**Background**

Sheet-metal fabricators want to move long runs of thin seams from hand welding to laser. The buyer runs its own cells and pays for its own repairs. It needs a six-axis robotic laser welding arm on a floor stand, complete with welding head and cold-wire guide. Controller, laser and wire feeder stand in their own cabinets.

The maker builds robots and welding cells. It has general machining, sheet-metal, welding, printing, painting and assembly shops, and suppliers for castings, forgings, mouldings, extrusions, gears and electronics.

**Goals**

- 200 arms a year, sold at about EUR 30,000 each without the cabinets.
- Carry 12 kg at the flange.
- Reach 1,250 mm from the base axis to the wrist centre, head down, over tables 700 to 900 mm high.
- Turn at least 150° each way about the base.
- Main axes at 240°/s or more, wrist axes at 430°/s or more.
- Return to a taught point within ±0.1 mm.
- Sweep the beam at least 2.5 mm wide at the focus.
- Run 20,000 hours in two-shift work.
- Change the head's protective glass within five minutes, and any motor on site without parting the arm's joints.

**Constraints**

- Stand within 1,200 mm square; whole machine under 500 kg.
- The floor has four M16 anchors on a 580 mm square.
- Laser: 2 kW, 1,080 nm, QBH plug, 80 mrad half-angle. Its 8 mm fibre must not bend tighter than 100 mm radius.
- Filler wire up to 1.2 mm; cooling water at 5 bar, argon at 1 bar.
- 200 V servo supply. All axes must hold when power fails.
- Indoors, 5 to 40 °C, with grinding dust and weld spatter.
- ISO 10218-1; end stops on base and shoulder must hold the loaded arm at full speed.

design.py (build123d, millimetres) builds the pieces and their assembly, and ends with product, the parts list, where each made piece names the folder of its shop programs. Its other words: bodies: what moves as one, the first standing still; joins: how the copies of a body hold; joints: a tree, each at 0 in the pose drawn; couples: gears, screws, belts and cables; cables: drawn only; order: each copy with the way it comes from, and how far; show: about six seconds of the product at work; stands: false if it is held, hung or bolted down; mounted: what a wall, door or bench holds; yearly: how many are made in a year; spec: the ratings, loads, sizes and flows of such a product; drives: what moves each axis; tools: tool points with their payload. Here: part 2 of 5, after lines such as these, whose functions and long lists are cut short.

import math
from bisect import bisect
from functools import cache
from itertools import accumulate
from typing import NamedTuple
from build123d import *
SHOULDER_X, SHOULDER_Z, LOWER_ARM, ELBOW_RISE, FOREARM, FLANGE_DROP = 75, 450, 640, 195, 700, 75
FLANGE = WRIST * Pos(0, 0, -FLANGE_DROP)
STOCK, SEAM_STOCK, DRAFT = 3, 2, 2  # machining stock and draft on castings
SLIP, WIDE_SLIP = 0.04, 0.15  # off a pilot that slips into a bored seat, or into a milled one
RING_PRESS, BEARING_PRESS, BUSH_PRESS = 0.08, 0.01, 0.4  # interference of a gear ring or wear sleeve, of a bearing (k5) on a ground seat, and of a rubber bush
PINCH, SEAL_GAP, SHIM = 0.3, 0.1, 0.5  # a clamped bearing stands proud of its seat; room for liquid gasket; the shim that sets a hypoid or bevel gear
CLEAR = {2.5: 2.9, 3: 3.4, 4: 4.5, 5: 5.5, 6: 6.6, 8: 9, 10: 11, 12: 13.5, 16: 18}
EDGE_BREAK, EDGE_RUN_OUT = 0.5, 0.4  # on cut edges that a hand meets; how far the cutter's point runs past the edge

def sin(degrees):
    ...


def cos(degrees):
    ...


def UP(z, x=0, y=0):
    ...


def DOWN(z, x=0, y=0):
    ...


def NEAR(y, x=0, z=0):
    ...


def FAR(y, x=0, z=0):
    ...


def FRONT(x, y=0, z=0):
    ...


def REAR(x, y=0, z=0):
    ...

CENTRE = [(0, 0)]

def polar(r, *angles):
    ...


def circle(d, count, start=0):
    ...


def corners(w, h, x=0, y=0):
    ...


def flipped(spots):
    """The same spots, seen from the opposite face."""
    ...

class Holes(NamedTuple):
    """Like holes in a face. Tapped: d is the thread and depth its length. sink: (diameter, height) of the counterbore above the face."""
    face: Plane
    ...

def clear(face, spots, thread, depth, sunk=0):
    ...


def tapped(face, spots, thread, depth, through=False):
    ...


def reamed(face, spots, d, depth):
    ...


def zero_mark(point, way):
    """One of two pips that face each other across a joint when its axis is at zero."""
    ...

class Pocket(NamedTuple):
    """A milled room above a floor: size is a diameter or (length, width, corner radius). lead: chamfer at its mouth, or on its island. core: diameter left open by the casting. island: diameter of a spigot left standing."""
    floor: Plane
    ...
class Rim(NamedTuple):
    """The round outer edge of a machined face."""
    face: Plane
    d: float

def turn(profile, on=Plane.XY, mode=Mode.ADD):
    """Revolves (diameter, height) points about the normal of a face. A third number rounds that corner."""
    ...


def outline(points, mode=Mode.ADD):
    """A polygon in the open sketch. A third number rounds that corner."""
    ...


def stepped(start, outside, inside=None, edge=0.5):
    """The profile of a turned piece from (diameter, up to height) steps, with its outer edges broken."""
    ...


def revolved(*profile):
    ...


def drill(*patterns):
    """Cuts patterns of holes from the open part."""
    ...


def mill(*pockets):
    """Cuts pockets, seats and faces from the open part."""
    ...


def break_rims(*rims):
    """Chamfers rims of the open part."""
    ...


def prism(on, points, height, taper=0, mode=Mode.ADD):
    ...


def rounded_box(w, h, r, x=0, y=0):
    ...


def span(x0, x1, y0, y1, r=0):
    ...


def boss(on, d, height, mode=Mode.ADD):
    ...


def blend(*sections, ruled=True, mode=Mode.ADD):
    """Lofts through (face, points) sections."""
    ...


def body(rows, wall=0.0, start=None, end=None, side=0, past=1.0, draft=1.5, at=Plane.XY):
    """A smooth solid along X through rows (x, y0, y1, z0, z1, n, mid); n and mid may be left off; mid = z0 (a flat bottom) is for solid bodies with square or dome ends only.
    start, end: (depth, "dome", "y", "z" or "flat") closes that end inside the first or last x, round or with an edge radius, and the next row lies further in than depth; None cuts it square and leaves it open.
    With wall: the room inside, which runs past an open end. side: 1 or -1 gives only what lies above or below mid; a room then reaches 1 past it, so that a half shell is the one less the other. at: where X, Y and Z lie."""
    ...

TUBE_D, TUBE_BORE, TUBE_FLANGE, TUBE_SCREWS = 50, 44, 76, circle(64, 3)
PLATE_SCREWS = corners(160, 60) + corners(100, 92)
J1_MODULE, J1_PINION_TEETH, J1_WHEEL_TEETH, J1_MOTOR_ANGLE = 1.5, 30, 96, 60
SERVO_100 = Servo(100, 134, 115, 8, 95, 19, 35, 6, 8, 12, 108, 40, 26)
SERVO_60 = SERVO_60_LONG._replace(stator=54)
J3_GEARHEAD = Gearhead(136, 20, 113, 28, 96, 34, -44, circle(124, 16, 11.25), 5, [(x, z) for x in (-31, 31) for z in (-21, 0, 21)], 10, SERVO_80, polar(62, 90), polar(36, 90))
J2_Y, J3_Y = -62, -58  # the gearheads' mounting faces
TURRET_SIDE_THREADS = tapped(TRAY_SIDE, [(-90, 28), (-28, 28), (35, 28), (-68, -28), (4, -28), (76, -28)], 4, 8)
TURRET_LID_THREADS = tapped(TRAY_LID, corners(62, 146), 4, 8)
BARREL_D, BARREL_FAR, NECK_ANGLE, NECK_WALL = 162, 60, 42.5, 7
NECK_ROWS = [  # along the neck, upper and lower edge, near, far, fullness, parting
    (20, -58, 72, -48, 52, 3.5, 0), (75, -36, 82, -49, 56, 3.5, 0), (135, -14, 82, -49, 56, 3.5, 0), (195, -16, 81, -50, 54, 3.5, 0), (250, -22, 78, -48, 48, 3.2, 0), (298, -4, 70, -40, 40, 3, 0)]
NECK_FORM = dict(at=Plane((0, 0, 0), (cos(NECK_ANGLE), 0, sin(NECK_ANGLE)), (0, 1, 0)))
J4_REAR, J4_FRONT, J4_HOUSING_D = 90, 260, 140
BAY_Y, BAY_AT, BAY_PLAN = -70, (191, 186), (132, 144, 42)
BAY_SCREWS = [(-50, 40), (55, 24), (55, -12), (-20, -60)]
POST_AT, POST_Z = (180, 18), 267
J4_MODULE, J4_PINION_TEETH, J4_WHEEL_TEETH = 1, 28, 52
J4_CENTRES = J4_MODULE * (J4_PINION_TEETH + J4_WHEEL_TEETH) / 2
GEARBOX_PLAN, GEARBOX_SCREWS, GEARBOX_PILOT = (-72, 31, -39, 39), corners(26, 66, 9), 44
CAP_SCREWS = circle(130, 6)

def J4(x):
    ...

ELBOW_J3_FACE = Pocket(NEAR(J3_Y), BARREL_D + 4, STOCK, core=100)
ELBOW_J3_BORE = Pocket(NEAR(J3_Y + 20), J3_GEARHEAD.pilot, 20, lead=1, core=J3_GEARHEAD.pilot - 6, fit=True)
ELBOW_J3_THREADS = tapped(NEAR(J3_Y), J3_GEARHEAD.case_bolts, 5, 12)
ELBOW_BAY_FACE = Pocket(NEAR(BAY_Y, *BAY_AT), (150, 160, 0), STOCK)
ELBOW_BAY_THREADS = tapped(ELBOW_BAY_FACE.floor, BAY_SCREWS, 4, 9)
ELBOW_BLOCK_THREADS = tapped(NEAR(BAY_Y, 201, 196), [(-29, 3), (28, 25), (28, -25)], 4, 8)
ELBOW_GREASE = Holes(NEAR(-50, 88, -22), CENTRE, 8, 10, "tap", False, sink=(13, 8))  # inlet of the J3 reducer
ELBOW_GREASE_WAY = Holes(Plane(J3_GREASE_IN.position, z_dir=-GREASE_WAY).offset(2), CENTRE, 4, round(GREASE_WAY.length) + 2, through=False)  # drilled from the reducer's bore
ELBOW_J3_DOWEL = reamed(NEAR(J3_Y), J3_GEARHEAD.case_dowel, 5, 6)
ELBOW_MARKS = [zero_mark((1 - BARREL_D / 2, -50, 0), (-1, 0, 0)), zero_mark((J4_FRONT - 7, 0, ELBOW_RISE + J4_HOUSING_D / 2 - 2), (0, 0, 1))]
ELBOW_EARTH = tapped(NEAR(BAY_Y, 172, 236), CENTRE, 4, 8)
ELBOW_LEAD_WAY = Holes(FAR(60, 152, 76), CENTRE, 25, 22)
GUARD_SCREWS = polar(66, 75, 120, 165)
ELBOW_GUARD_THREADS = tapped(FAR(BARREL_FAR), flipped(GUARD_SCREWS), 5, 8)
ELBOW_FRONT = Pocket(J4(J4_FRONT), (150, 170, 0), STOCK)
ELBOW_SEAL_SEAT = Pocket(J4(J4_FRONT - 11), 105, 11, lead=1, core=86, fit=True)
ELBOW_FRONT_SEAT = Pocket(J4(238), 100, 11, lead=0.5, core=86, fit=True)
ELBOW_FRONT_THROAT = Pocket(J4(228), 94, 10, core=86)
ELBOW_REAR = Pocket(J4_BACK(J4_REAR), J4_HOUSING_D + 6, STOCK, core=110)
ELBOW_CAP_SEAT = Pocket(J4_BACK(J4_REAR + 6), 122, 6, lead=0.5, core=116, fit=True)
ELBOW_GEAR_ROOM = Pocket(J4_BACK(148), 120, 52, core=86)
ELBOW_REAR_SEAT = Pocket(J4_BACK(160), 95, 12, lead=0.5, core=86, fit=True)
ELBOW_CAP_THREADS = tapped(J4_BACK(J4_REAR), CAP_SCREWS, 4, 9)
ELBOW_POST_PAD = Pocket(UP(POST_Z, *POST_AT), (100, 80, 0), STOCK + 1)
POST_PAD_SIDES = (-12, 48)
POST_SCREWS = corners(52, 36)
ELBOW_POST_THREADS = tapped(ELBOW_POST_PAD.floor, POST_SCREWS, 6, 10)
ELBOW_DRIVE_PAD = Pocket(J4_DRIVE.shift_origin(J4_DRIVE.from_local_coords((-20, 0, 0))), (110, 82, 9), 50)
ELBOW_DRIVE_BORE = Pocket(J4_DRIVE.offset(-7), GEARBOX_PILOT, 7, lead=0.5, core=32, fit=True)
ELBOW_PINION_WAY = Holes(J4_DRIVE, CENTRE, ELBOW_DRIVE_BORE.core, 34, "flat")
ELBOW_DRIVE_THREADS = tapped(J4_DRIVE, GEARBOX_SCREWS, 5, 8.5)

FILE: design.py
ELBOW_J3_RIM, ELBOW_FRONT_RIM, ELBOW_REAR_RIM = Rim(ELBOW_J3_FACE.floor, BARREL_D - 5), Rim(ELBOW_FRONT.floor, J4_HOUSING_D - 4), Rim(ELBOW_REAR.floor, J4_HOUSING_D)


@cache
def elbow_outer():
    with BuildPart() as outer:
        turn([(0, J3_Y - STOCK), (BARREL_D - 5, J3_Y - STOCK, 4), (BARREL_D, 0), (BARREL_D - 5, BARREL_FAR, 6), (0, BARREL_FAR)], FAR(0))
        add(body(NECK_ROWS, **NECK_FORM))
        turn([(0, J4_REAR - STOCK), (J4_HOUSING_D, J4_REAR - STOCK), (J4_HOUSING_D, 170, 30), (J4_HOUSING_D - 4, 200, 30), (J4_HOUSING_D - 4, J4_FRONT + STOCK), (0, J4_FRONT + STOCK)], J4(0))
        w, h, r = BAY_PLAN
        blend((FAR(30, *BAY_AT), rounded_box(w - 50, h - 50, r - 16)), (FAR(0, *BAY_AT), rounded_box(w + 2, h + 2, r + 1)), (FAR(BAY_Y - STOCK, *BAY_AT), rounded_box(w - 2, h - 2, r - 1)))
        x = POST_AT[0]
        blend(*[(NEAR(y), span(x - half, x + half, 225, top, 5)) for y, half, top in ((POST_PAD_SIDES[0], 43, POST_Z + 2.5), (0, 44, POST_Z + 3), (POST_PAD_SIDES[1], 42, POST_Z + 2))])
        blend(*[(NEAR(y), span(J4_REAR + 1, front, low, high, 2)) for y, front, low, high in ((0, 152, 122, 242), (33, 151, 123, 240), (98, 149, 168, 178))])  # pad of the J4 gearbox
        turn([(0, -50), (30, -50), (26, 5, 3), (0, 5)], ELBOW_GREASE.face)
        prism(J4(J4_FRONT + STOCK), corners(200, 250), 30, mode=Mode.SUBTRACT)
    return outer.part.solid()


@cache
def elbow_room():
    with BuildPart() as room:
        add(body(NECK_ROWS[:-1], NECK_WALL, **NECK_FORM))
        prism(NEAR(-15), span(190, 236, 124, 150, 10), 64)  # leads pass from the bay to the neck
        boss(J4(60), 128, 220, Mode.SUBTRACT)
        boss(J4(60), J4_HOUSING_D + 2, 98, Mode.SUBTRACT)
        prism(FAR(12), span(80, 153, -200, -118), 60, mode=Mode.SUBTRACT)
        boss(NEAR(J3_Y + 19), 200, 30, Mode.SUBTRACT)
        boss(ELBOW_GREASE.face.offset(-22), 22, 30, Mode.SUBTRACT)
        turn([(0, -68), (J3_GEARHEAD.pilot - 6, -68), (J3_GEARHEAD.pilot - 6, J3_Y + 18), (144, J3_Y + 18, 5), (144, 46, 5), (116, 46), (116, BARREL_FAR - 1), (120, BARREL_FAR + 1), (120, 68), (0, 68)], FAR(0))
    return room.part.solid()


@cache
def j4_room():
    with BuildPart() as room:
        turn([(0, 80), (115, 80), (115, 145, 4), (88, 145), (88, 168), (108, 176, 4), (108, 222, 4), (88, 230), (88, 270), (0, 270)], J4(0))
    return room.part.solid()


def make_elbow_housing():
    with BuildPart() as elbow:
        add(elbow_outer())
        add([elbow_room(), j4_room()], mode=Mode.SUBTRACT)
        mill(ELBOW_J3_FACE, ELBOW_J3_BORE, ELBOW_BAY_FACE, ELBOW_FRONT, ELBOW_SEAL_SEAT, ELBOW_FRONT_SEAT, ELBOW_FRONT_THROAT, ELBOW_REAR, ELBOW_CAP_SEAT, ELBOW_GEAR_ROOM, ELBOW_REAR_SEAT, ELBOW_POST_PAD, ELBOW_DRIVE_PAD, ELBOW_DRIVE_BORE)
        break_rims(ELBOW_J3_RIM, ELBOW_FRONT_RIM, ELBOW_REAR_RIM)
        chamfer(elbow.edges().filter_by(Axis.X).group_by(Axis.Z)[-1], EDGE_BREAK)  # sides of the post's pad
        drill(ELBOW_J3_THREADS, ELBOW_BAY_THREADS, ELBOW_BLOCK_THREADS, ELBOW_EARTH, ELBOW_GREASE, ELBOW_LEAD_WAY, ELBOW_GUARD_THREADS, ELBOW_CAP_THREADS, ELBOW_POST_THREADS, ELBOW_DRIVE_THREADS, ELBOW_PINION_WAY, ELBOW_J3_DOWEL, *ELBOW_MARKS)
        drill(ELBOW_GREASE_WAY)
    return elbow.part


# The elbow cover lies on the bay's face; its spout takes the harness. Both cable ways are notches in the seam, filled by split bushes, so that the cover comes off the plugged cables.
DOME_HIGH, DOME_EDGE, DOME_WALL, DOME_SEAT = 46, 28, 4, 18
SPOUT_ANGLE, SPOUT_REACH, SPOUT_HIGH = 229, 103, 35
SPOUT = Plane((*polar(SPOUT_REACH, SPOUT_ANGLE)[0], SPOUT_HIGH / 2), (*polar(1, SPOUT_ANGLE + 90)[0], 0), (*polar(1, SPOUT_ANGLE)[0], 0))
DOME_HOLES = clear(UP(DOME_SEAT), BAY_SCREWS, 4, DOME_SEAT, sunk=DOME_HIGH)
DOME_LEAD, LEAD_BUSH, SPOUT_BUSH = REAR(-BAY_PLAN[0] / 2, 4, 12), (18, 21, 4.5), (27, 30, 28)  # a bush's width, height and length
DOME_LEAD_WAY = Pocket(DOWN(LEAD_BUSH[1], DOME_LEAD.origin.X + 2, DOME_LEAD.origin.Y), (24, LEAD_BUSH[0], 0), LEAD_BUSH[1] + SEAM_STOCK)
DOME_SPOUT_WAY = Pocket(Plane((*polar(SPOUT_REACH - 14, SPOUT_ANGLE)[0], SPOUT_BUSH[1]), SPOUT.z_dir, (0, 0, -1)), (48, SPOUT_BUSH[0], 0), SPOUT_BUSH[1] + SEAM_STOCK)
DOME_SEAM = Pocket(DOWN(0, -10, -10), (160, 172, 0), SEAM_STOCK)


@cache
def dome(inset):
    w, h, r = BAY_PLAN
    with BuildPart() as solid:
        prism(UP(-SEAM_STOCK - inset), rounded_box(w - 2 * inset, h - 2 * inset, r - inset), DOME_HIGH + SEAM_STOCK, 1.2)
        fillet(solid.edges().group_by(Axis.Z)[-1], DOME_EDGE - inset)
        blend((SPOUT.offset(-inset), rounded_box(48 - 2 * inset, SPOUT_HIGH - 2 * inset, 9 - inset)), (SPOUT.offset(-70), rounded_box(84 - 2 * inset, SPOUT_HIGH + 8 - 2 * inset, 14 - inset, y=4)))
    return solid.part.solid()


@cache
def dome_room():
    with BuildPart() as room:
        add(dome(DOME_WALL))
        boss(SPOUT.offset(-10), 19, 16)
        for x, y in BAY_SCREWS:
            with BuildSketch(UP(-10)) as post:
                SlotCenterPoint((1.1 * x, 1.1 * y), (x, y), 13)
            extrude(post.sketch, DOME_HIGH + 10, mode=Mode.SUBTRACT)
    return room.part.solid()


def make_elbow_cover():
    with BuildPart() as cover:
        add(dome(0))
        add(dome_room(), mode=Mode.SUBTRACT)
        mill(DOME_SEAM)
        mill(DOME_LEAD_WAY, DOME_SPOUT_WAY)
        drill(DOME_HOLES)
    return cover.part


# ================================================================ forearm (origin: wrist centre)
ROOT_X, ROOT_D = J4_FRONT + 3 - FOREARM, 136
SEAM_Y, BEAM_WALL, COVER_WALL = -84, 5, 4
BEAM_ROWS = [  # along the arm, lower and upper edge, inner face, crown of the cover; the raw inside stays 2.5 or more off the motors
    (-436, -18, 101, 39, 119), (-372, -13, 106, 39, 120), (-335, -5, 108, 39, 120), (-290, 1, 109, 39, 120), (-240, 1, 109, 39, 120),
    (-140, -20, 93, 39, 120), (-70, -39, 78, 50, 109), (-14, -51, 63, 50, 104), (56, -52, 60, 50, 102)]
BEAM_FORM = dict(start=(40, "z"), end=(56, "z"), at=Plane((0, 0, 0), (1, 0, 0), (0, -1, 0)))
ROOT_ROWS = [  # along the arm, near, far, low, high, fullness
    (ROOT_X - STOCK, -68, 68, -68, 68, 2), (-412, -69, 68, -68, 69, 2), (-372, -74, 54, -46, 80, 2.4), (-334, -77, 28, -20, 90, 3), (-290, -78, -2, -5, 94, 3.4), (-240, -76, -28, 4, 88, 3.4), (-195, -70, -44, 16, 66, 3)]
BEAM_SLOPE, SHAFT_Y, J5_LINE, J6_LINE, J5_MOTOR_U, J6_MOTOR_U = 11, -81, 21, -15, 146, 305  # the two drive lines
J5_Y, J5_WIDE, BRACKET_Y, BRACKET_WIDE = -65, 10, -60, 45  # the J5 bearing's outer face and width, and the motors' feet
# The pinion block lies in a cradle of the casting and under a rib of the cover; together they wall the hypoid gears' grease off from the motors.
BLOCK_FRONT, BLOCK_REAR, BLOCK_Y, BLOCK_WIDE, BLOCK_HIGH, RIB_T = 50, 92, -62, 76, 38, 8
BLOCK_LONG = BLOCK_REAR - BLOCK_FRONT
BORE_D, SPINDLE_FLANGE, SPINDLE_SCREWS = 52, 112, circle(97, 8, 22.5)
COVER_SCREWS = [(-423, 30), (-362, -2), (-232, 9), (-140, -12), (-44, -38), (49, 10), (-28, 59), (-104, 78), (-190, 97.5), (-331, 101)]
COVER_SEAT = 10  # from the seam to the screw heads
J5_RING_SCREWS = circle(78, 8, 22.5)


def beam(u, v, y=SHAFT_Y):
    """A point u back from the wrist along the drive lines, and v above the line through its centre."""
    return Vector(-u * cos(BEAM_SLOPE) + v * sin(BEAM_SLOPE), y, u * sin(BEAM_SLOPE) + v * cos(BEAM_SLOPE))


def BEAM(y, u=0, v=0):
    return Plane(beam(u, v, y), (cos(BEAM_SLOPE), 0, -sin(BEAM_SLOPE)), (0, -1, 0))


def ALONG(u, v):
    return Plane(beam(u, v), (sin(BEAM_SLOPE), 0, cos(BEAM_SLOPE)), (cos(BEAM_SLOPE), 0, -sin(BEAM_SLOPE)))


BRACKET_SCREWS = [(z, x) for z in (18, 32) for x in (-17.5, 17.5)]
BLOCK_SCREWS, BLOCK_DOWELS = corners(17, 86, 28), [(28, -43), (28, 43)]
BLOCK_V = (J5_LINE + J6_LINE) / 2
DRIVE_LINES = [(J5_MOTOR_U, J5_LINE), (J6_MOTOR_U, J6_LINE)]
FOREARM_SEAM = Pocket(NEAR(SEAM_Y, -190, 30), (510, 180, 0), SEAM_STOCK)
FOREARM_COVER_THREADS = tapped(NEAR(SEAM_Y), COVER_SCREWS, 4, 9)
FOREARM_J5_FACE = Pocket(NEAR(J5_Y + PINCH), 88, STOCK + 1)
FOREARM_J5_SEAT = Pocket(NEAR(J5_Y + J5_WIDE), 70, J5_WIDE - PINCH, lead=0.3, fit=True)
FOREARM_J5_SEAL_SEAT = Pocket(NEAR(-48), 63, 7, lead=0.5, fit=True)
FOREARM_J5_THREADS = tapped(FOREARM_J5_FACE.floor, J5_RING_SCREWS, 3, 8)
FOREARM_CRADLE = Pocket(BEAM(BLOCK_Y + SEAL_GAP, BLOCK_FRONT + BLOCK_LONG / 2, BLOCK_V), (BLOCK_LONG + 12, BLOCK_WIDE + 2 * SEAL_GAP, 5), BLOCK_Y + SEAL_GAP - SEAM_Y)
FOREARM_BLOCK_THREADS = tapped(BEAM(SEAM_Y, BLOCK_REAR, BLOCK_V), BLOCK_SCREWS, 5, 14)
FOREARM_BLOCK_DOWELS = reamed(FOREARM_BLOCK_THREADS.face, BLOCK_DOWELS, 5, 8)
FOREARM_GREASE = [tapped(face, CENTRE, 6, 7, True) for face in (UP(60.5, 0, -73), DOWN(-51, -18, -73))]  # inlet and drain
FOREARM_MARKS = [zero_mark((ROOT_X + 7, 0, 68.5), (0, 0, 1)), zero_mark((55, -68, 0), (1, 0, 0))]
TOP_PAD_X, TOP_PAD_Z = -136, 97  # a pad for a hose clip
FOREARM_PAD_THREAD = tapped(UP(TOP_PAD_Z, TOP_PAD_X, -72), CENTRE, 4, 4.5)
FOREARM_EARTH = Holes(NEAR(-53, -335, 10), CENTRE, 4, 8, "tap", False, sink=(16, 4))
FOREARM_BRACKET_PADS = [Pocket(BEAM(BRACKET_Y, u - 25, v), (40, BRACKET_WIDE, 5), STOCK + 1) for u, v in DRIVE_LINES]  # grooves that guide the motors onto their shafts
FOREARM_BRACKET_THREADS = [tapped(BEAM(BRACKET_Y, u, v), BRACKET_SCREWS, 4, 9) for u, v in DRIVE_LINES]
FOREARM_LEAD_WAY = Holes(NEAR(-51, -384, 8), CENTRE, 26, 35, "flat")  # passes the motor plugs one by one
FOREARM_ROOT = Pocket(REAR(ROOT_X), (146, 146, 0), STOCK)
FOREARM_SPINDLE_SEAT = Pocket(REAR(ROOT_X + 12), SPINDLE_FLANGE, 12, lead=0.5, core=BORE_D - 2, fit=True)
FOREARM_SPINDLE_THREADS = tapped(FOREARM_SPINDLE_SEAT.floor, SPINDLE_SCREWS, 6, 12)
FOREARM_SPINDLE_DOWEL = reamed(FOREARM_SPINDLE_SEAT.floor, polar(48.5, 90), 5, 6)


def beam_body(side, wall=0):
    """The cover's half (1) or the casting's half (-1) of the forearm, each with stock at the seam."""
    return body([(*row, 6, -SEAM_Y - side * SEAM_STOCK) for row in BEAM_ROWS], wall, side=side, **BEAM_FORM)


@cache
def forearm_outer():
    with BuildPart() as outer:
        add(beam_body(-1))
        add(body(ROOT_ROWS, draft=0))
        blend(*[(NEAR(y, TOP_PAD_X), span(-half, half, 84, top, 3)) for y, half, top in ((SEAM_Y - SEAM_STOCK, 8, TOP_PAD_Z), (-62, 7, TOP_PAD_Z - 0.6))])
    return outer.part.solid()


@cache
def forearm_room():
    with BuildPart() as room:
        add(beam_body(-1, BEAM_WALL))
        boss(FRONT(ROOT_X - 5), 124, 40, Mode.SUBTRACT)
        boss(FAR(J5_Y - STOCK), 86, 30, Mode.SUBTRACT)
        prism(FOREARM_EARTH.face.offset(2), span(-7, 7, -16, 7, 4), -25, mode=Mode.SUBTRACT)
        hollow, floor, top = BLOCK_WIDE / 2 - STOCK, SHAFT_Y - BLOCK_Y + STOCK, SHAFT_Y - SEAM_Y + SEAM_STOCK + 4
        prism(ALONG(BLOCK_REAR, BLOCK_V), [(-70, -50), (-70, top), (-hollow - 1, top), (-hollow, floor, 5), (hollow, floor, 5), (hollow + 1, top), (70, top), (70, -50)], BLOCK_LONG, mode=Mode.SUBTRACT)  # cradle
        for u, v in DRIVE_LINES:
            prism(BEAM(-30, u - 25, v), rounded_box(26, BRACKET_WIDE + 10, 5), -30 - BRACKET_Y + STOCK, mode=Mode.SUBTRACT)
        add([NEAR(-30, x, z).location * revolved((0, 0), (13, 0), (11, 60), (0, 60)) for x, z in COVER_SCREWS], mode=Mode.SUBTRACT)
    return room.part.solid()


@cache
def forearm_bore():
    with BuildPart() as bore:
        boss(FRONT(ROOT_X - 10), BORE_D, 250)
    return bore.part.solid()


def make_forearm():
    with BuildPart() as forearm:
        add(forearm_outer())
        add([forearm_room(), forearm_bore()], mode=Mode.SUBTRACT)
        mill(FOREARM_SEAM, FOREARM_J5_FACE, FOREARM_J5_SEAT, FOREARM_J5_SEAL_SEAT, FOREARM_CRADLE, *FOREARM_BRACKET_PADS, FOREARM_ROOT, FOREARM_SPINDLE_SEAT)
        drill(FOREARM_COVER_THREADS, FOREARM_J5_THREADS, FOREARM_BLOCK_THREADS, FOREARM_BLOCK_DOWELS, FOREARM_EARTH, *FOREARM_BRACKET_THREADS, FOREARM_LEAD_WAY, FOREARM_SPINDLE_THREADS,
              FOREARM_SPINDLE_DOWEL, FOREARM_PAD_THREAD, *FOREARM_GREASE, *FOREARM_MARKS)
    return forearm.part


COVER_SEAM = Pocket(FAR(SEAM_Y, -190, 30), FOREARM_SEAM.size, SEAM_STOCK)
COVER_HOLES = Holes(NEAR(SEAM_Y - COVER_SEAT), COVER_SCREWS, CLEAR[4], COVER_SEAT, sink=(7.5, 27))
COVER_NOTCH = Pocket(Plane(beam(BLOCK_REAR - RIB_T / 2, BLOCK_V, BLOCK_Y - BLOCK_HIGH - SEAL_GAP), BEAM(0).x_dir, (0, 1, 0)), (RIB_T + 12, BLOCK_WIDE + 2 * SEAL_GAP, 5), SEAM_Y - BLOCK_Y + BLOCK_HIGH + SEAL_GAP)


@cache
def cover_room():
    with BuildPart() as room:
        add(beam_body(1, COVER_WALL))
        hollow, roof, rim = BLOCK_WIDE / 2 - SEAM_STOCK, SHAFT_Y - BLOCK_Y + BLOCK_HIGH - SEAM_STOCK, SHAFT_Y - SEAM_Y - SEAM_STOCK - 4
        prism(ALONG(BLOCK_REAR, BLOCK_V), [(-70, 50), (70, 50), (70, rim), (hollow, rim), (hollow - 1, roof, 4), (1 - hollow, roof, 4), (-hollow, rim), (-70, rim)], RIB_T, mode=Mode.SUBTRACT)  # rib
        add([NEAR(SEAM_Y + 6, x, z).location * revolved((0, 0), (11.5, 0), (12.5, 45), (0, 45)) for x, z in COVER_SCREWS], mode=Mode.SUBTRACT)
    return room.part.solid()


def make_forearm_cover():
    with BuildPart() as cover:
        add(beam_body(1))
        add(cover_room(), mode=Mode.SUBTRACT)
        mill(COVER_SEAM, COVER_NOTCH)
        drill(COVER_HOLES)
    return cover.part


# ================================================================ wrist body (origin: wrist centre)
WRIST_D, WRIST_NEAR, WRIST_FAR, WRIST_SPIGOT_Y, WRIST_SPIGOT_D = 90, -49, 50, -55, 54.5
NOSE_D, NOSE_Z, HOLLOW_D = 96, -58, 50
HUB_SCREWS, HUB_DOWEL, HUB_PILOT = circle(38, 6), circle(38, 1, 210), 28
WRIST_CAP_SCREWS, J6_RING_SCREWS = circle(74, 4, 45), circle(87, 8, 22.5)

WRIST_SPIGOT_FACE = Pocket(NEAR(WRIST_SPIGOT_Y), (100, 100, 0), 4)
WRIST_SPIGOT = Pocket(NEAR(WRIST_NEAR), 104, WRIST_NEAR - WRIST_SPIGOT_Y, lead=0.5, island=WRIST_SPIGOT_D, fit=True)
CROSS_SEAT_Y, PINION_WAY_Y = -48, -39  # the bevel pinion's bearing lies between them
WRIST_HUB_BORE = Pocket(NEAR(CROSS_SEAT_Y), HUB_PILOT, CROSS_SEAT_Y - WRIST_SPIGOT_Y, lead=0.5, fit=True)
WRIST_HUB_THREADS = tapped(NEAR(WRIST_SPIGOT_Y), HUB_SCREWS, 4, 11.5)
WRIST_HUB_DOWEL = Holes(NEAR(WRIST_SPIGOT_Y), HUB_DOWEL, 4, 6, "ream", False)
WRIST_CAP_FACE = Pocket(FAR(WRIST_FAR), (100, 100, 0), 4)
WRIST_CAP_SEAT = Pocket(FAR(WRIST_FAR - 4), 60, 4, lead=0.5, fit=True)
WRIST_PINION_WAY = Pocket(FAR(PINION_WAY_Y), 36, 85)
WRIST_CROSS_SEAT = Pocket(FAR(CROSS_SEAT_Y), 32, PINION_WAY_Y - CROSS_SEAT_Y, fit=True)
WRIST_CAP_THREADS = tapped(FAR(WRIST_FAR), WRIST_CAP_SCREWS, 4, 9)
WRIST_NOSE_FACE = Pocket(DOWN(NOSE_Z + PINCH), (104, 104, 0), STOCK + PINCH)
WRIST_J6_SEAT = Pocket(DOWN(NOSE_Z + 8), 76, 8 - PINCH, lead=0.3, core=HOLLOW_D, fit=True)
WRIST_GEAR_ROOM = Pocket(DOWN(-14), 72, 36, core=HOLLOW_D)
WRIST_J6_THREADS = tapped(WRIST_NOSE_FACE.floor, J6_RING_SCREWS, 3, 6)
WRIST_MOUTH = Pocket(UP(31), 65, 16, core=HOLLOW_D)
WRIST_SEAL_SEAT = Pocket(UP(25), 63, 6, lead=0.5, core=HOLLOW_D, fit=True)
J6_ZERO = (cos(30), -sin(30), 0)
WRIST_MARKS = [zero_mark((WRIST_D / 2, -42, 0), (1, 0, 0)), zero_mark((*polar(NOSE_D / 2, -30)[0], NOSE_Z + 5), J6_ZERO)]
WRIST_THROAT = Pocket(UP(-15), 58, 40, core=HOLLOW_D)
WRIST_GREASE = Holes(FRONT(41, 12, -20), CENTRE, 6, 10, "tap", sink=(11, 8))
WRIST_CAP_RIM, WRIST_NOSE_RIM = Rim(WRIST_CAP_FACE.floor, WRIST_D), Rim(WRIST_NOSE_FACE.floor, NOSE_D)


@cache
def wrist_outer():
    with BuildPart() as outer:
        turn([(0, WRIST_SPIGOT_Y - 4), (WRIST_SPIGOT_D + 6, WRIST_SPIGOT_Y - STOCK), (WRIST_SPIGOT_D + 10, WRIST_NEAR - 3), (WRIST_D, WRIST_NEAR - 2), (WRIST_D, WRIST_FAR + 2), (0, WRIST_FAR + 4)], FAR(0))
        turn([(0, NOSE_Z - STOCK), (NOSE_D, NOSE_Z - 1.5), (NOSE_D, NOSE_Z + 10, 4), (NOSE_D - 3, NOSE_Z + 16, 8), (NOSE_D - 1, -18, 40), (WRIST_D - 8, 10), (0, 10)])
    return outer.part.solid()


@cache
def wrist_room():
    with BuildPart() as room:
        turn([(0, NOSE_Z - 20), (HOLLOW_D + 16, NOSE_Z - 20), (HOLLOW_D + 16, -20), (HOLLOW_D + 2, -12), (HOLLOW_D + 2, 65), (0, 65)])
    return room.part.solid()


def make_wrist_body():
    with BuildPart() as wrist:
        add(wrist_outer())
        add(wrist_room(), mode=Mode.SUBTRACT)
        mill(WRIST_SPIGOT_FACE, WRIST_SPIGOT, WRIST_HUB_BORE, WRIST_CAP_FACE, WRIST_CAP_SEAT, WRIST_PINION_WAY, WRIST_CROSS_SEAT, WRIST_NOSE_FACE, WRIST_J6_SEAT, WRIST_GEAR_ROOM, WRIST_MOUTH, WRIST_SEAL_SEAT, WRIST_THROAT)
        break_rims(WRIST_CAP_RIM, WRIST_NOSE_RIM)
        drill(WRIST_HUB_THREADS, WRIST_HUB_DOWEL, WRIST_CAP_THREADS, WRIST_J6_THREADS, WRIST_GREASE, *WRIST_MARKS)
    return wrist.part


CAP_HIGH, CAP_EDGE, CAP_SEAT, CAP_CROWN = 50, 20, 28, 8
WRIST_CAP = [(0, CAP_HIGH), (WRIST_D, CAP_HIGH, CAP_EDGE), (WRIST_D, 1), (WRIST_D - 2, 0), (60 - SLIP, 0), (60 - SLIP, -2.5), (59, -3), (54, -3), (54, CAP_HIGH - CAP_CROWN), (0, CAP_HIGH - CAP_CROWN)]
WRIST_CAP_HOLES = clear(UP(CAP_SEAT), WRIST_CAP_SCREWS, 4, CAP_SEAT, sunk=CAP_HIGH - CAP_SEAT)


def make_wrist_cap():
    with BuildPart() as cap:
        turn(WRIST_CAP)
        drill(WRIST_CAP_HOLES)
    return cap.part


# ================================================================ sheet covers
SHEET_T, PANEL_T = 1.9, 4.76
PANEL_PLAN = rounded_box(174, 104, 5)
PLUG_AT, BATTERY_AT, BOARD_AT = (0, 20), (44, -21), (-26, -22)  # battery box and board
PLUG_CUTOUT, BATTERY_CUTOUT = (112, 35, 2), (34.6, 34.6, 2)  # Han 24B panel cut-out
SOCKET_HOLES, BATTERY_HOLES = corners(130, 32), [(-26, 0), (26, 0)]
PLUG_SCREWS, BATTERY_SCREWS = ([(u + x, v + y) for x, y in holes] for (u, v), holes in ((PLUG_AT, SOCKET_HOLES), (BATTERY_AT, BATTERY_HOLES)))
BOARD_SIZE, BOARD_T, BOARD_HOLES, STANDOFF = (84, 26), 1.6, [(-37, 0), (37, 0)], 10
PANEL_HOLES = clear(UP(PANEL_T), PLATE_SCREWS, 4, PANEL_T)
PANEL_THREADS = tapped(UP(PANEL_T), PLUG_SCREWS + BATTERY_SCREWS, 4, PANEL_T, True)
EARTH_AT = (65, 20)
PANEL_EARTH = tapped(UP(PANEL_T), [EARTH_AT], 4, PANEL_T, True)
PANEL_STANDOFFS = Holes(UP(PANEL_T), [(BOARD_AT[0] + x, BOARD_AT[1] + y) for x, y in BOARD_HOLES], 4.2, PANEL_T)


def make_connector_plate():
    with BuildPart() as plate:
        prism(UP(0), PANEL_PLAN, PANEL_T)
        prism(UP(0), rounded_box(*PLUG_CUTOUT, *PLUG_AT), PANEL_T, mode=Mode.SUBTRACT)
        prism(UP(0), rounded_box(*BATTERY_CUTOUT, *BATTERY_AT), PANEL_T, mode=Mode.SUBTRACT)
        drill(PANEL_HOLES, PANEL_THREADS, PANEL_EARTH, PANEL_STANDOFFS)
    return plate.part


def make_battery_board():
    with BuildPart() as board:
        prism(UP(0), rounded_box(*BOARD_SIZE, 2), BOARD_T)
        drill(Holes(UP(BOARD_T), BOARD_HOLES, 3.2, BOARD_T))
    return board.part


SIDE_PLATE_HOLES = clear(UP(SHEET_T), TURRET_SIDE_THREADS.spots, 4, SHEET_T)
SADDLE, SADDLE_FLOOR = (23, 15, 8), 3  # a ring that guides the process hose is tied to it
SIDE_PLATE_THREAD = tapped(UP(SHEET_T), [(2, 10)], 3, SHEET_T, True)
LID_HOLES = clear(UP(SHEET_T), TURRET_LID_THREADS.spots, 4, SHEET_T)

def make_tray_side_plate():
    with BuildPart() as plate:
        prism(UP(0), [(-100, -36, 14), (100, -36, 16), (100, 14, 10), (76, 36, 16), (-100, 36, 8)], SHEET_T)
        drill(SIDE_PLATE_HOLES, SIDE_PLATE_THREAD)
    return plate.part


def make_tray_lid():
    with BuildPart() as lid:
        prism(UP(0), rounded_box(78, 166, 8), SHEET_T)
        drill(LID_HOLES)
    return lid.part


GUARD_PLAN, GUARD_HIGH, GUARD_BEND, GUARD_OPENING, GUARD_RELIEF = (-40, 98, -5, 95), 70, 2, 116, 2
GUARD_HOLES = clear(UP(SHEET_T), [(-x, z) for x, z in GUARD_SCREWS], 5, SHEET_T)


def make_motor_guard():
    x0, x1, y0, y1 = GUARD_PLAN
    outside = GUARD_BEND + SHEET_T
    flange = [(-outside - 1, 0), (0, 0, outside), (0, GUARD_HIGH), (-SHEET_T, GUARD_HIGH), (-SHEET_T, SHEET_T, GUARD_BEND), (-outside - 1, SHEET_T)]
    with BuildPart() as guard:
        prism(UP(0), span(x0, x1 - outside, y0, y1 - outside), SHEET_T)
        prism(FRONT(x0, y1), flange, x1 - outside - GUARD_RELIEF - x0)
        prism(NEAR(y1 - outside - GUARD_RELIEF, x1), flange, y1 - outside - GUARD_RELIEF - y0)
        boss(UP(0), GUARD_OPENING, SHEET_T, Mode.SUBTRACT)
        drill(GUARD_HOLES)
    return guard.part


# ================================================================ J1 cable tube and spur gears
TUBE_FLANGE_T, TUBE_LONG = 4, 132
CABLE_TUBE = stepped(-TUBE_FLANGE_T, [(TUBE_FLANGE, 0), (TUBE_D - SLIP, TUBE_LONG)], [(TUBE_BORE, TUBE_LONG)], 0.8)
CABLE_TUBE_HOLES = clear(DOWN(-TUBE_FLANGE_T), TUBE_SCREWS, 4, TUBE_FLANGE_T)


def make_cable_tube():
    with BuildPart() as tube:
        turn(CABLE_TUBE)
        drill(CABLE_TUBE_HOLES)
    return tube.part


class Spur(NamedTuple):
    """A 20 degree involute gear: teeth from start to end, on a turned blank."""
    module: float
    teeth: int
    start: float
    end: float
    blank: list
    key: float = 0
    keyway_to: float = 0
    play: float = 0.06  # what each gear adds to the play of its pair, in modules

    @property
    def backlash(self):
        return self.play * self.module


def tip(module, teeth):
    return module * (teeth + 2)


def cut_teeth(g):
    pitch_r, root_r = g.module * g.teeth / 2, g.module * (g.teeth / 2 - 1.25)
    base_r, out_r = pitch_r * cos(20), pitch_r + 1.3 * g.module
    involute = lambda r: math.degrees(math.sqrt(max(r * r / base_r ** 2 - 1, 0)) - math.acos(min(base_r / r, 1)))
    half_gap = lambda r: math.degrees((math.pi * g.module + 2 * g.backlash) / 4 / pitch_r) - involute(pitch_r) + involute(r)
    foot_r = root_r + 0.35 * g.module
    left, right = ([polar(r, side * half_gap(r))[0] for r in (foot_r, pitch_r, out_r)] for side in (1, -1))
    with BuildSketch(UP(g.start)) as gaps:
        with BuildLine():
            ThreePointArc(*left)
            Line(left[2], right[2])
            ThreePointArc(*right[::-1])
            ThreePointArc(right[0], (root_r, 0), left[0])
        make_face()
    gap = extrude(gaps.sketch, g.end - g.start, dir=(0, 0, 1), mode=Mode.PRIVATE)
    add([Rot(0, 0, (k + 0.5) * 360 / g.teeth) * gap for k in range(g.teeth)], mode=Mode.SUBTRACT)


def spur_gear(g):
    with BuildPart() as gear:
        turn(g.blank)
        cut_teeth(g)
        if g.key:
            prism(UP(-10), span(0, g.keyway_to, -g.key / 2, g.key / 2), 60, mode=Mode.SUBTRACT)  # DIN 6885
    return gear.part


J1_WHEEL_Z, J1_WHEEL_WIDE, J1_WHEEL_BORE, J1_WHEEL_SCREWS = 150, 18, 60, circle(76, 6)
J1_PINION_WIDE, J4_PINION_WIDE, J4_WHEEL_WIDE = 31, 18, 16
J1_WHEEL = Spur(J1_MODULE, J1_WHEEL_TEETH, 0, J1_WHEEL_WIDE, stepped(0, [(tip(J1_MODULE, J1_WHEEL_TEETH), J1_WHEEL_WIDE)], [(J1_WHEEL_BORE, J1_WHEEL_WIDE)]), play=0.03)  # J1's pair is ground after hardening
J1_PINION = Spur(J1_MODULE, J1_PINION_TEETH, 0, J1_PINION_WIDE, stepped(0, [(tip(J1_MODULE, J1_PINION_TEETH), J1_PINION_WIDE)], [(SERVO_100.shaft, J1_PINION_WIDE)]), SERVO_100.key, 12.3, play=0.03)
J4_PINION = Spur(J4_MODULE, J4_PINION_TEETH, 0, J4_PINION_WIDE, stepped(0, [(tip(J4_MODULE, J4_PINION_TEETH), J4_PINION_WIDE)], [(SERVO_60.shaft, J4_PINION_WIDE)], 0.3), SERVO_60.key, 9.3)
J4_WHEEL = Spur(J4_MODULE, J4_WHEEL_TEETH, 1.5, J4_WHEEL_WIDE - 1.5, stepped(0, [(17, 1.5), (tip(J4_MODULE, J4_WHEEL_TEETH), J4_WHEEL_WIDE - 1.5), (17, J4_WHEEL_WIDE)], [(12, J4_WHEEL_WIDE)], 0.3), 4, 7.8)
J1_WHEEL_HOLES = clear(UP(12), J1_WHEEL_SCREWS, 5, 12, sunk=J1_WHEEL_WIDE - 12)


def make_j1_wheel():
    with BuildPart() as wheel:
        add(spur_gear(J1_WHEEL))
        drill(J1_WHEEL_HOLES)
    return wheel.part


def make_j1_pinion():
    return spur_gear(J1_PINION)


def make_j4_pinion():
    return spur_gear(J4_PINION)


def make_j4_wheel():
    return spur_gear(J4_WHEEL)


# ================================================================ J4 spindle and gearbox (heights on the spindle are the elbow's x)
SPINDLE_REAR, SPINDLE_FRONT, SPINDLE_BORE, SPINDLE_FLANGE_T = 73, J4_FRONT + 15, 57, 6
NUT_X, RING_X, REAR_BEARING_X, FRONT_BEARING_X, THIN_BEARING_WIDE = 117, 127, 150, 238, 10
SPINDLE_THREAD = (70, 2, 112, 129)  # M70x2, from and to
LINER_COLLAR, LINER_COLLAR_T = 62, 3
SPACER_T = 2  # the nut clamps ring gear, both inner rings, the sleeve between them and this spacer on the shoulder; the spacer is chosen to preload the two bearings
SLEEVE_X = REAR_BEARING_X + THIN_BEARING_WIDE + SPACER_T
SPACER_SLEEVE = stepped(SLEEVE_X, [(84, FRONT_BEARING_X)], [(75.2, FRONT_BEARING_X)])
SPINDLE = stepped(SPINDLE_REAR, [(65, SPINDLE_THREAD[2]), (70, 133), (72 - SLIP, REAR_BEARING_X - 1), (75 + BEARING_PRESS, FRONT_BEARING_X + 0.5), (80 - BEARING_PRESS, FRONT_BEARING_X + THIN_BEARING_WIDE), (85, SPINDLE_FRONT - SPINDLE_FLANGE_T), (SPINDLE_FLANGE - WIDE_SLIP, SPINDLE_FRONT)],
                  [(SPINDLE_BORE, SPINDLE_FRONT - LINER_COLLAR_T), (LINER_COLLAR + 0.5, SPINDLE_FRONT)], 0.8)
SPINDLE_HOLES = clear(DOWN(SPINDLE_FRONT - SPINDLE_FLANGE_T), SPINDLE_SCREWS, 6, SPINDLE_FLANGE_T)
SPINDLE_DOWEL_HOLE = Holes(UP(SPINDLE_FRONT), FOREARM_SPINDLE_DOWEL.spots, 5, SPINDLE_FLANGE_T, "ream")
SPINDLE_KEYSEAT = Pocket(FRONT(33, z=139.5), (8, 18, 3.99), 3)
LINER = stepped(SPINDLE_REAR - 2, [(SPINDLE_BORE - 0.3, SPINDLE_FRONT - LINER_COLLAR_T), (LINER_COLLAR, SPINDLE_FRONT)], [(BORE_D, SPINDLE_FRONT)], 0.7)  # its collar is shut in by the forearm
REAR_CAP = stepped(-5, [(122 - WIDE_SLIP, 0), (J4_HOUSING_D, 7), (104, 15)], [(100, 2), (72, 7), (80, 15)], 1)
REAR_CAP_HOLES = clear(UP(7), CAP_SCREWS, 4, 7)
REAR_CAP_GREASE = tapped(UP(7), circle(113, 2, 90), 5, 12, True)  # inlet and vent


def make_j4_spindle():
    with BuildPart() as spindle:
        turn(SPINDLE)
        drill(SPINDLE_HOLES, SPINDLE_DOWEL_HOLE)
        mill(SPINDLE_KEYSEAT)
    return spindle.part


def make_j4_spacer_sleeve():
    with BuildPart() as sleeve:
        turn(SPACER_SLEEVE)
    return sleeve.part


def make_j4_liner():
    with BuildPart() as liner:
        turn(LINER)
    return liner.part


def make_rear_cap():
    with BuildPart() as cap:
        turn(REAR_CAP)
        drill(REAR_CAP_HOLES, REAR_CAP_GREASE)
    return cap.part


GEARBOX_HIGH, GEARBOX_FLOOR, GEARBOX_SPIGOT, GEARBOX_LID_T, GEARBOX_DOWELS = 37, 21, 6, 11, [(-32, -33), (-32, 33)]
GEARBOX_SOLE = Pocket(DOWN(0), 170, GEARBOX_SPIGOT, island=GEARBOX_PILOT - SLIP, fit=True)
GEARBOX_ROOMS = [Pocket(UP(GEARBOX_FLOOR), 57, GEARBOX_HIGH - GEARBOX_FLOOR), Pocket(UP(GEARBOX_FLOOR - 3, -J4_CENTRES), 34, GEARBOX_HIGH - GEARBOX_FLOOR + 3)]
GEARBOX_SEATS = [Pocket(face, 37, 12, lead=0.3, core=31, fit=True) for face in (DOWN(6), UP(9))]  # back to back, on a shoulder between them
GEARBOX_THROAT = Holes(UP(GEARBOX_FLOOR), CENTRE, 31, GEARBOX_FLOOR + GEARBOX_SPIGOT, "flat")
GEARBOX_HOLES = clear(UP(GEARBOX_HIGH), GEARBOX_SCREWS, 5, GEARBOX_HIGH)
GEARBOX_DOWEL_HOLES = Holes(UP(GEARBOX_HIGH), GEARBOX_DOWELS, 4, 6, "ream", False)
GEARBOX_LID_RELIEF = Pocket(DOWN(4), 19, 4)
GEARBOX_LID_PILOT = Pocket(UP(GEARBOX_LID_T - 3.5, -J4_CENTRES), SERVO_60.pilot, 3.5, lead=0.5, fit=True)
GEARBOX_LID_THROAT = Pocket(UP(0, -J4_CENTRES), 34, GEARBOX_LID_T - 3.5)
GEARBOX_LID_HOLES = clear(UP(6), GEARBOX_SCREWS, 5, 6, sunk=GEARBOX_LID_T - 6)
GEARBOX_LID_THREADS = tapped(UP(GEARBOX_LID_T, -J4_CENTRES), SERVO_60.bolts, 4, GEARBOX_LID_T, True)
GEARBOX_LID_DOWEL_HOLES = Holes(DOWN(0), GEARBOX_DOWELS, 4, 5, "ream", False)


def make_j4_gearbox():
    with BuildPart() as box:
        prism(UP(-GEARBOX_SPIGOT), span(*GEARBOX_PLAN, 10), GEARBOX_HIGH + GEARBOX_SPIGOT)
        mill(GEARBOX_SOLE)
        mill(*GEARBOX_ROOMS)
        mill(*GEARBOX_SEATS)
        drill(GEARBOX_THROAT, GEARBOX_HOLES, GEARBOX_DOWEL_HOLES)
    return box.part


def make_j4_gearbox_lid():
    with BuildPart() as lid:
        prism(UP(0), span(*GEARBOX_PLAN, 10), GEARBOX_LID_T)
        mill(GEARBOX_LID_RELIEF, GEARBOX_LID_PILOT, GEARBOX_LID_THROAT)
        drill(GEARBOX_LID_HOLES, GEARBOX_LID_THREADS, GEARBOX_LID_DOWEL_HOLES)
    return lid.part


# ================================================================ wrist drives
BRACKET_T, BRACKET_LONG, BRACKET_FOOT = 10, 38, 6
BRACKET_SOLE = SHAFT_Y - BRACKET_Y
BRACKET_PLAN = rounded_box(SERVO_60.frame, SERVO_60.frame, 8)
BRACKET_FOOT_PLAN = span(-(BRACKET_WIDE - WIDE_SLIP) / 2, (BRACKET_WIDE - WIDE_SLIP) / 2, BRACKET_SOLE, BRACKET_SOLE + BRACKET_FOOT)
BRACKET_PILOT = Pocket(DOWN(3.5), SERVO_60.pilot, 3.5, lead=0.5, fit=True)
BRACKET_THROAT = Pocket(DOWN(BRACKET_T), 28, BRACKET_T - 3.5)
BRACKET_THREADS = tapped(DOWN(0), SERVO_60.bolts, 4, BRACKET_T, True)
BRACKET_HOLES = clear(FAR(BRACKET_SOLE + BRACKET_FOOT), [(x, -z) for z, x in BRACKET_SCREWS], 4, BRACKET_FOOT)


def make_motor_bracket():
    with BuildPart() as bracket:
        prism(UP(0), BRACKET_PLAN, BRACKET_T)
        prism(UP(BRACKET_T), BRACKET_FOOT_PLAN, BRACKET_LONG - BRACKET_T)
        mill(BRACKET_PILOT, BRACKET_THROAT)
        drill(BRACKET_THREADS, BRACKET_HOLES)
    return bracket.part


BLOCK_AXIS, BLOCK_SEAT, BLOCK_EAR, BLOCK_HALF = BLOCK_Y - SHAFT_Y, BLOCK_Y - SEAM_Y, 8, BLOCK_WIDE / 2
BLOCK_LINES = (J5_LINE - BLOCK_V, J6_LINE - BLOCK_V)
BLOCK_PLAN = span(0, BLOCK_LONG, -BLOCK_HALF, BLOCK_HALF)
BLOCK_SIDE = [(0, BLOCK_HALF), (14, BLOCK_HALF, 5), (14, BLOCK_HALF + 10, 3), (BLOCK_LONG, BLOCK_HALF + 10, 3)]
BLOCK_EAR_PLAN = BLOCK_SIDE + [(x, -y, *r) for x, y, *r in BLOCK_SIDE[::-1]]
BLOCK_FRONT_SEATS = [Pocket(FRONT(BLOCK_LONG - 10, y, BLOCK_AXIS), 32, 10, lead=0.3, core=25, fit=True) for y in BLOCK_LINES]
BLOCK_REAR_SEATS = [Pocket(REAR(10, y, BLOCK_AXIS), 32, 10, lead=0.3, core=25, fit=True) for y in BLOCK_LINES]
BLOCK_SEAL_SEATS = [Pocket(FRONT(BLOCK_LONG - 19, y, BLOCK_AXIS), 26, 9, lead=0.3, core=22, fit=True) for y in BLOCK_LINES]
BLOCK_THROATS = Holes(FRONT(BLOCK_LONG, z=BLOCK_AXIS), [(y, 0) for y in BLOCK_LINES], 22, BLOCK_LONG, "flat")
BLOCK_HOLES = clear(UP(BLOCK_SEAT + BLOCK_EAR), BLOCK_SCREWS, 5, BLOCK_EAR)
BLOCK_DOWEL_HOLES = Holes(BLOCK_HOLES.face, BLOCK_DOWELS, 5, BLOCK_EAR, "ream")  # they set the hypoid offsets and take the pinions' thrust


def make_pinion_block():
    with BuildPart() as block:
        prism(UP(0), BLOCK_PLAN, BLOCK_HIGH)
        prism(UP(BLOCK_SEAT), BLOCK_EAR_PLAN, BLOCK_EAR)
        mill(*BLOCK_FRONT_SEATS, *BLOCK_REAR_SEATS, *BLOCK_SEAL_SEATS)
        drill(BLOCK_THROATS, BLOCK_HOLES, BLOCK_DOWEL_HOLES)
    return block.part


DRIVE_SHAFT_D, COUPLING_GAP, CLAMP_LONG = 7.938, 24, 35
PINION_THREAD_END = BLOCK_REAR + 6
CLAMP_U = PINION_THREAD_END + 1  # the J5 pinion reaches its motor's coupling; a clamp coupling joins the J6 pinion to its drive shaft
SHAFT_U = CLAMP_U + 18
DRIVE_SHAFT_LONG = J6_MOTOR_U - COUPLING_GAP - SHAFT_U


def make_j6_drive_shaft():
    with BuildPart() as shaft:
        boss(UP(0), DRIVE_SHAFT_D, DRIVE_SHAFT_LONG)
    return shaft.part


ROLLER_WIDE, RING_SEAT_D, RING_FROM, RING_TO = 8, 58, 4, 9.5  # heights from the outer face of the J5 bearing
CROSS_SEAT, HUB_SEAT, HUB_FLOOR, DRIVE_LUG = J5_Y - CROSS_SEAT_Y, -5, RING_FROM - SHIM, 8  # the cross shaft's bearings bear on the first two
HUB = stepped(CROSS_SEAT + 0.5, [(HUB_PILOT - SLIP, SEAL_GAP - J5_WIDE), (45 + BEARING_PRESS, 0), (51, 1), (61, HUB_FLOOR), (RING_SEAT_D + RING_PRESS, RING_TO)], [(22, HUB_SEAT), (HUB_PILOT, HUB_FLOOR), (50, RING_TO)], 0.3)
HUB_HOLES = Holes(UP(0), HUB_SCREWS, CLEAR[4], J5_WIDE, sink=(7.5, HUB_FLOOR))
HUB_DOWEL_HOLE = Holes(UP(HUB_FLOOR), HUB_DOWEL, 4, HUB_FLOOR + J5_WIDE, "ream")
HUB_SLOTS = [Pocket(UP(HUB_FLOOR, y=y), (DRIVE_LUG, 16, 3.2), RING_TO - HUB_FLOOR) for y in (-27, 27)]  # for the ring gear's two drive lugs
LUG_PLAY = 0.2  # the press fit centres the ring and carries its torque without backlash; the lugs stand clear and back it up
J5_RING_T = 3.04
J5_RING_HOLES = Holes(UP(J5_RING_T), J5_RING_SCREWS, CLEAR[3], J5_RING_T, cone=6.8)


def make_j5_hub():
    with BuildPart() as hub:
        turn(HUB)
        drill(HUB_HOLES, HUB_DOWEL_HOLE)
        mill(*HUB_SLOTS)
    return hub.part


def make_j5_clamp_ring():
    with BuildPart() as ring:
        boss(UP(0), 87, J5_RING_T)
        boss(UP(0), 62.5, J5_RING_T, Mode.SUBTRACT)
        drill(J5_RING_HOLES)
    return ring.part


J6_RING_T, FLANGE_D, FLANGE_T, FLANGE_CIRCLE = 6, 80, 9, 70
J6_BEARING_Z = FLANGE_DROP + NOSE_Z
J6_RING = stepped(0, [(NOSE_D, J6_RING_T)], [(71, J6_RING_T)], 0.6)
J6_RING_HOLES = clear(UP(2.8), J6_RING_SCREWS, 3, 2.8, sunk=J6_RING_T - 2.8)
# A nut clamps the J6 bearing on the flange's shoulder. The bevel ring is keyed, and pressed down on a shim on the nut, which locks it; its teeth thrust it that way too. Nothing pierces the flange's wall
FLANGE_NUT_Z, FLANGE_NUT_D, FLANGE_NUT_T, FLANGE_THREAD, THREAD_RUN_OUT = J6_BEARING_Z + ROLLER_WIDE, 68, 10, (58, 1.5), 2.5
BEVEL_Z, BEVEL_SEAT_D, BEVEL_PRESS, BEVEL_KEY = FLANGE_NUT_Z + FLANGE_NUT_T + SHIM, 56, 0.04, (5, 3, 14)
FLANGE_THREAD_SPAN = (FLANGE_NUT_Z + THREAD_RUN_OUT, FLANGE_NUT_Z + FLANGE_NUT_T - 0.5)
TOOL_FLANGE = stepped(0, [(FLANGE_D, FLANGE_T), (63, J6_BEARING_Z), (60 + BEARING_PRESS, FLANGE_NUT_Z - 0.5), (FLANGE_THREAD[0], FLANGE_THREAD_SPAN[1]), (BEVEL_SEAT_D + BEVEL_PRESS, 55), (55, 107)], [(HOLLOW_D, 107)], 0.6)
TOOL_SCREWS, TOOL_DOWELS = circle(FLANGE_CIRCLE, 6), circle(FLANGE_CIRCLE, 2, 90)
FLANGE_THREADS = tapped(DOWN(0), TOOL_SCREWS, 5, FLANGE_T, True)
FLANGE_DOWEL_HOLES = Holes(DOWN(0), TOOL_DOWELS, 5, 5.5, "ream", False)
FLANGE_KEYSEAT = Pocket(FRONT(BEVEL_SEAT_D / 2 - 1.8, z=45), (BEVEL_KEY[0], BEVEL_KEY[2], 2.49), 2)
FLANGE_MARK = zero_mark((*polar(FLANGE_D / 2, -30)[0], FLANGE_T / 2), J6_ZERO)
NUT_SLOTS = [Pocket(UP(FLANGE_NUT_T - 6, *spot).rotated((0, 0, a)), (14, 6.4, 3.19), 6) for a in (0, 90, 180, 270) for spot in polar(FLANGE_NUT_D / 2 + 5, a)]  # for a hook spanner


def make_j6_clamp_ring():
    with BuildPart() as ring:
        turn(J6_RING)
        drill(J6_RING_HOLES)
    return ring.part


def make_tool_flange():
    with BuildPart() as flange:
        turn(TOOL_FLANGE)
        drill(FLANGE_THREADS, FLANGE_DOWEL_HOLES, FLANGE_MARK)
        mill(FLANGE_KEYSEAT)
    return flange.part


def flange_nut_profile(bore=FLANGE_THREAD[0]):
    return stepped(0, [(64.5, 1), (FLANGE_NUT_D, FLANGE_NUT_T)], [(FLANGE_THREAD[0] + 0.5, THREAD_RUN_OUT), (bore, FLANGE_NUT_T)], 0.3)


def make_flange_nut():
    with BuildPart() as nut:
        turn(flange_nut_profile())
        mill(*NUT_SLOTS)
    return nut.part


# ================================================================ hose post
POST_D, POST_HIGH, POST_FOOT_T = 19.05, 310, 7.94
POST_THREADS = [tapped(face, CENTRE, 8, 16) for face in (DOWN(0), UP(POST_HIGH))]
POST_FOOT_HOLES = clear(UP(POST_FOOT_T), POST_SCREWS, 6, POST_FOOT_T)
POST_FOOT_SINK = Holes(DOWN(0), CENTRE, CLEAR[8], POST_FOOT_T, cone=18.2)


def make_post():
    with BuildPart() as post:
        boss(UP(0), POST_D, POST_HIGH)
        drill(*POST_THREADS)
    return post.part


def make_post_foot():
    with BuildPart() as foot:
        prism(UP(0), rounded_box(82, 56, 6), POST_FOOT_T)
        drill(POST_FOOT_HOLES, POST_FOOT_SINK)
    return foot.part


# ================================================================ head bracket (origin: middle of the flange's face)
ANGLE_LONG, ANGLE_TOP, ANGLE_LEG, ANGLE_T, ANGLE_Y = 84, 95.25, 82.55, 12.7, 50
ARM_PLATE_T, ARM_PLATE_SCREWS = 15.88, corners(54, 36, 0, -46)
ARM_PLATE = [(-42, -80, 3), (268, -80, 30), (305, -64, 8), (305, -22, 8), (268, -6, 30), (-42, -6, 3)]
TILT_PIVOT, TILT_RADIUS, TILT_SLOT, TILT_SET, CONTACT_AT = (254, -64), 50, (34, 146), 122, (245, -31)
TILT_CLAMP = tuple(p + q for p, q in zip(TILT_PIVOT, polar(TILT_RADIUS, TILT_SET)[0]))
ANGLE_BORE = Pocket(UP(-ANGLE_T), HOLLOW_D, ANGLE_T, lead=0.5)
ANGLE_HOLES = clear(DOWN(-ANGLE_T), TOOL_SCREWS, 5, ANGLE_T)
ANGLE_DOWEL_HOLES = Holes(UP(0), TOOL_DOWELS, 5, 5.5, "ream", False)
ANGLE_THREADS = tapped(FAR(ANGLE_Y), flipped(ARM_PLATE_SCREWS), 6, ANGLE_T, True)
ARM_PLATE_HOLES = clear(UP(ARM_PLATE_T), ARM_PLATE_SCREWS + [TILT_PIVOT], 6, ARM_PLATE_T)
ARM_PLATE_CONTACT = tapped(UP(ARM_PLATE_T), [CONTACT_AT], 8, ARM_PLATE_T, True)
HOSE_D, HOSE_CLAMP, HOSE_SCREWS = 26, (30, 59, 42), [(0, -18), (0, -58)]  # DIN 3015, group 4
ARM_PLATE_HOSE_THREADS = tapped(DOWN(0), flipped(HOSE_SCREWS), 6, ARM_PLATE_T, True)
TILT_SLOT_WIDE = 6.35


def make_head_angle():
    with BuildPart() as angle:
        prism(FRONT(-ANGLE_LONG / 2, ANGLE_Y), [(0, 0), (-ANGLE_TOP, 0), (-ANGLE_TOP, -ANGLE_T), (-ANGLE_T, -ANGLE_T), (-ANGLE_T, -ANGLE_LEG), (0, -ANGLE_LEG)], ANGLE_LONG)
        mill(ANGLE_BORE)
        drill(ANGLE_HOLES, ANGLE_DOWEL_HOLES, ANGLE_THREADS)
    return angle.part


def head_plate_plan():
    with BuildSketch() as plan:
        outline(ARM_PLATE)
        with BuildLine(mode=Mode.PRIVATE) as track:
            CenterArc(TILT_PIVOT, TILT_RADIUS, TILT_SLOT[0], TILT_SLOT[1] - TILT_SLOT[0])
        SlotArc(track.edge(), TILT_SLOT_WIDE, mode=Mode.SUBTRACT)
    return plan.face()


def make_head_plate():
    with BuildPart() as plate:
        extrude(head_plate_plan(), ARM_PLATE_T)
        chamfer(plate.edges().filter_by(Plane.XY), EDGE_BREAK)
        drill(ARM_PLATE_HOLES, ARM_PLATE_CONTACT, ARM_PLATE_HOSE_THREADS)
    return plate.part


# ================================================================ welding head (origin: the wobble mirror)
HEAD_T, HEAD_REAR, BARREL_SLOPE, HEAD_NOSE, HEAD_TOP, HEAD_HALF = 31.75, -115, 56, 50, -66, 16
MIRROR = Vector(327, ANGLE_Y + ARM_PLATE_T + HEAD_T / 2, -38)
HEAD = FLANGE * Pos(MIRROR)
CELL_D, CELL_LONG, COLLIMATOR_X, FOCUS_T, DRAWER_T, GALVO_D, GALVO_AT, GALVO_LONG = 18, 12, -69, 14, 31, 16, 30, 30  # the collimator stands 50 from the fibre, the focus lies 4 past the nozzle
BEAM_STOP, WINDOW_D = 13, 14  # the collimator's cell, in the cooled body, passes 99.5% of an 80 mrad beam; every opening after it clears what it passes, at full wobble too
WATER_AT, WATER_TURN = [(8, -19.5), (8, -29.5)], -76


def down_barrel(t, w=0):
    """The point t down the barrel's axis and w in front of it, in the head's side view."""
    return t * cos(BARREL_SLOPE) + w * sin(BARREL_SLOPE), -t * sin(BARREL_SLOPE) + w * cos(BARREL_SLOPE)


def BARREL(t, w=0):
    (x, z), (a, b), (c, d) = down_barrel(t, w), down_barrel(0, 1), down_barrel(1)
    return Plane((x, 0, z), (a, 0, b), (c, 0, d))


def GALVO(q):
    way = Vector(-cos(BARREL_SLOPE / 2), 0, sin(BARREL_SLOPE / 2))
    return Plane(way * q, (0, 1, 0), way)


def HEAD_SIDE(t, y=HEAD_T / 2):
    x, z = down_barrel(t)
    return Plane((x, y, z), BARREL(0).z_dir, (0, 1, 0))


HEAD_OUTLINE = [(*down_barrel(HEAD_TOP, -HEAD_HALF), 2), (*down_barrel(HEAD_TOP, HEAD_HALF), 2), (*down_barrel(HEAD_NOSE, HEAD_HALF), 2), (*down_barrel(HEAD_NOSE, -29), 2), down_barrel(22, -29),
                (-18, -20, 5), (-38, -20, 5), (-50, -36, 3), (HEAD_REAR, -36, 2), (HEAD_REAR, 24, 2), (down_barrel(-39.7, -HEAD_HALF)[0], 24, 5)]
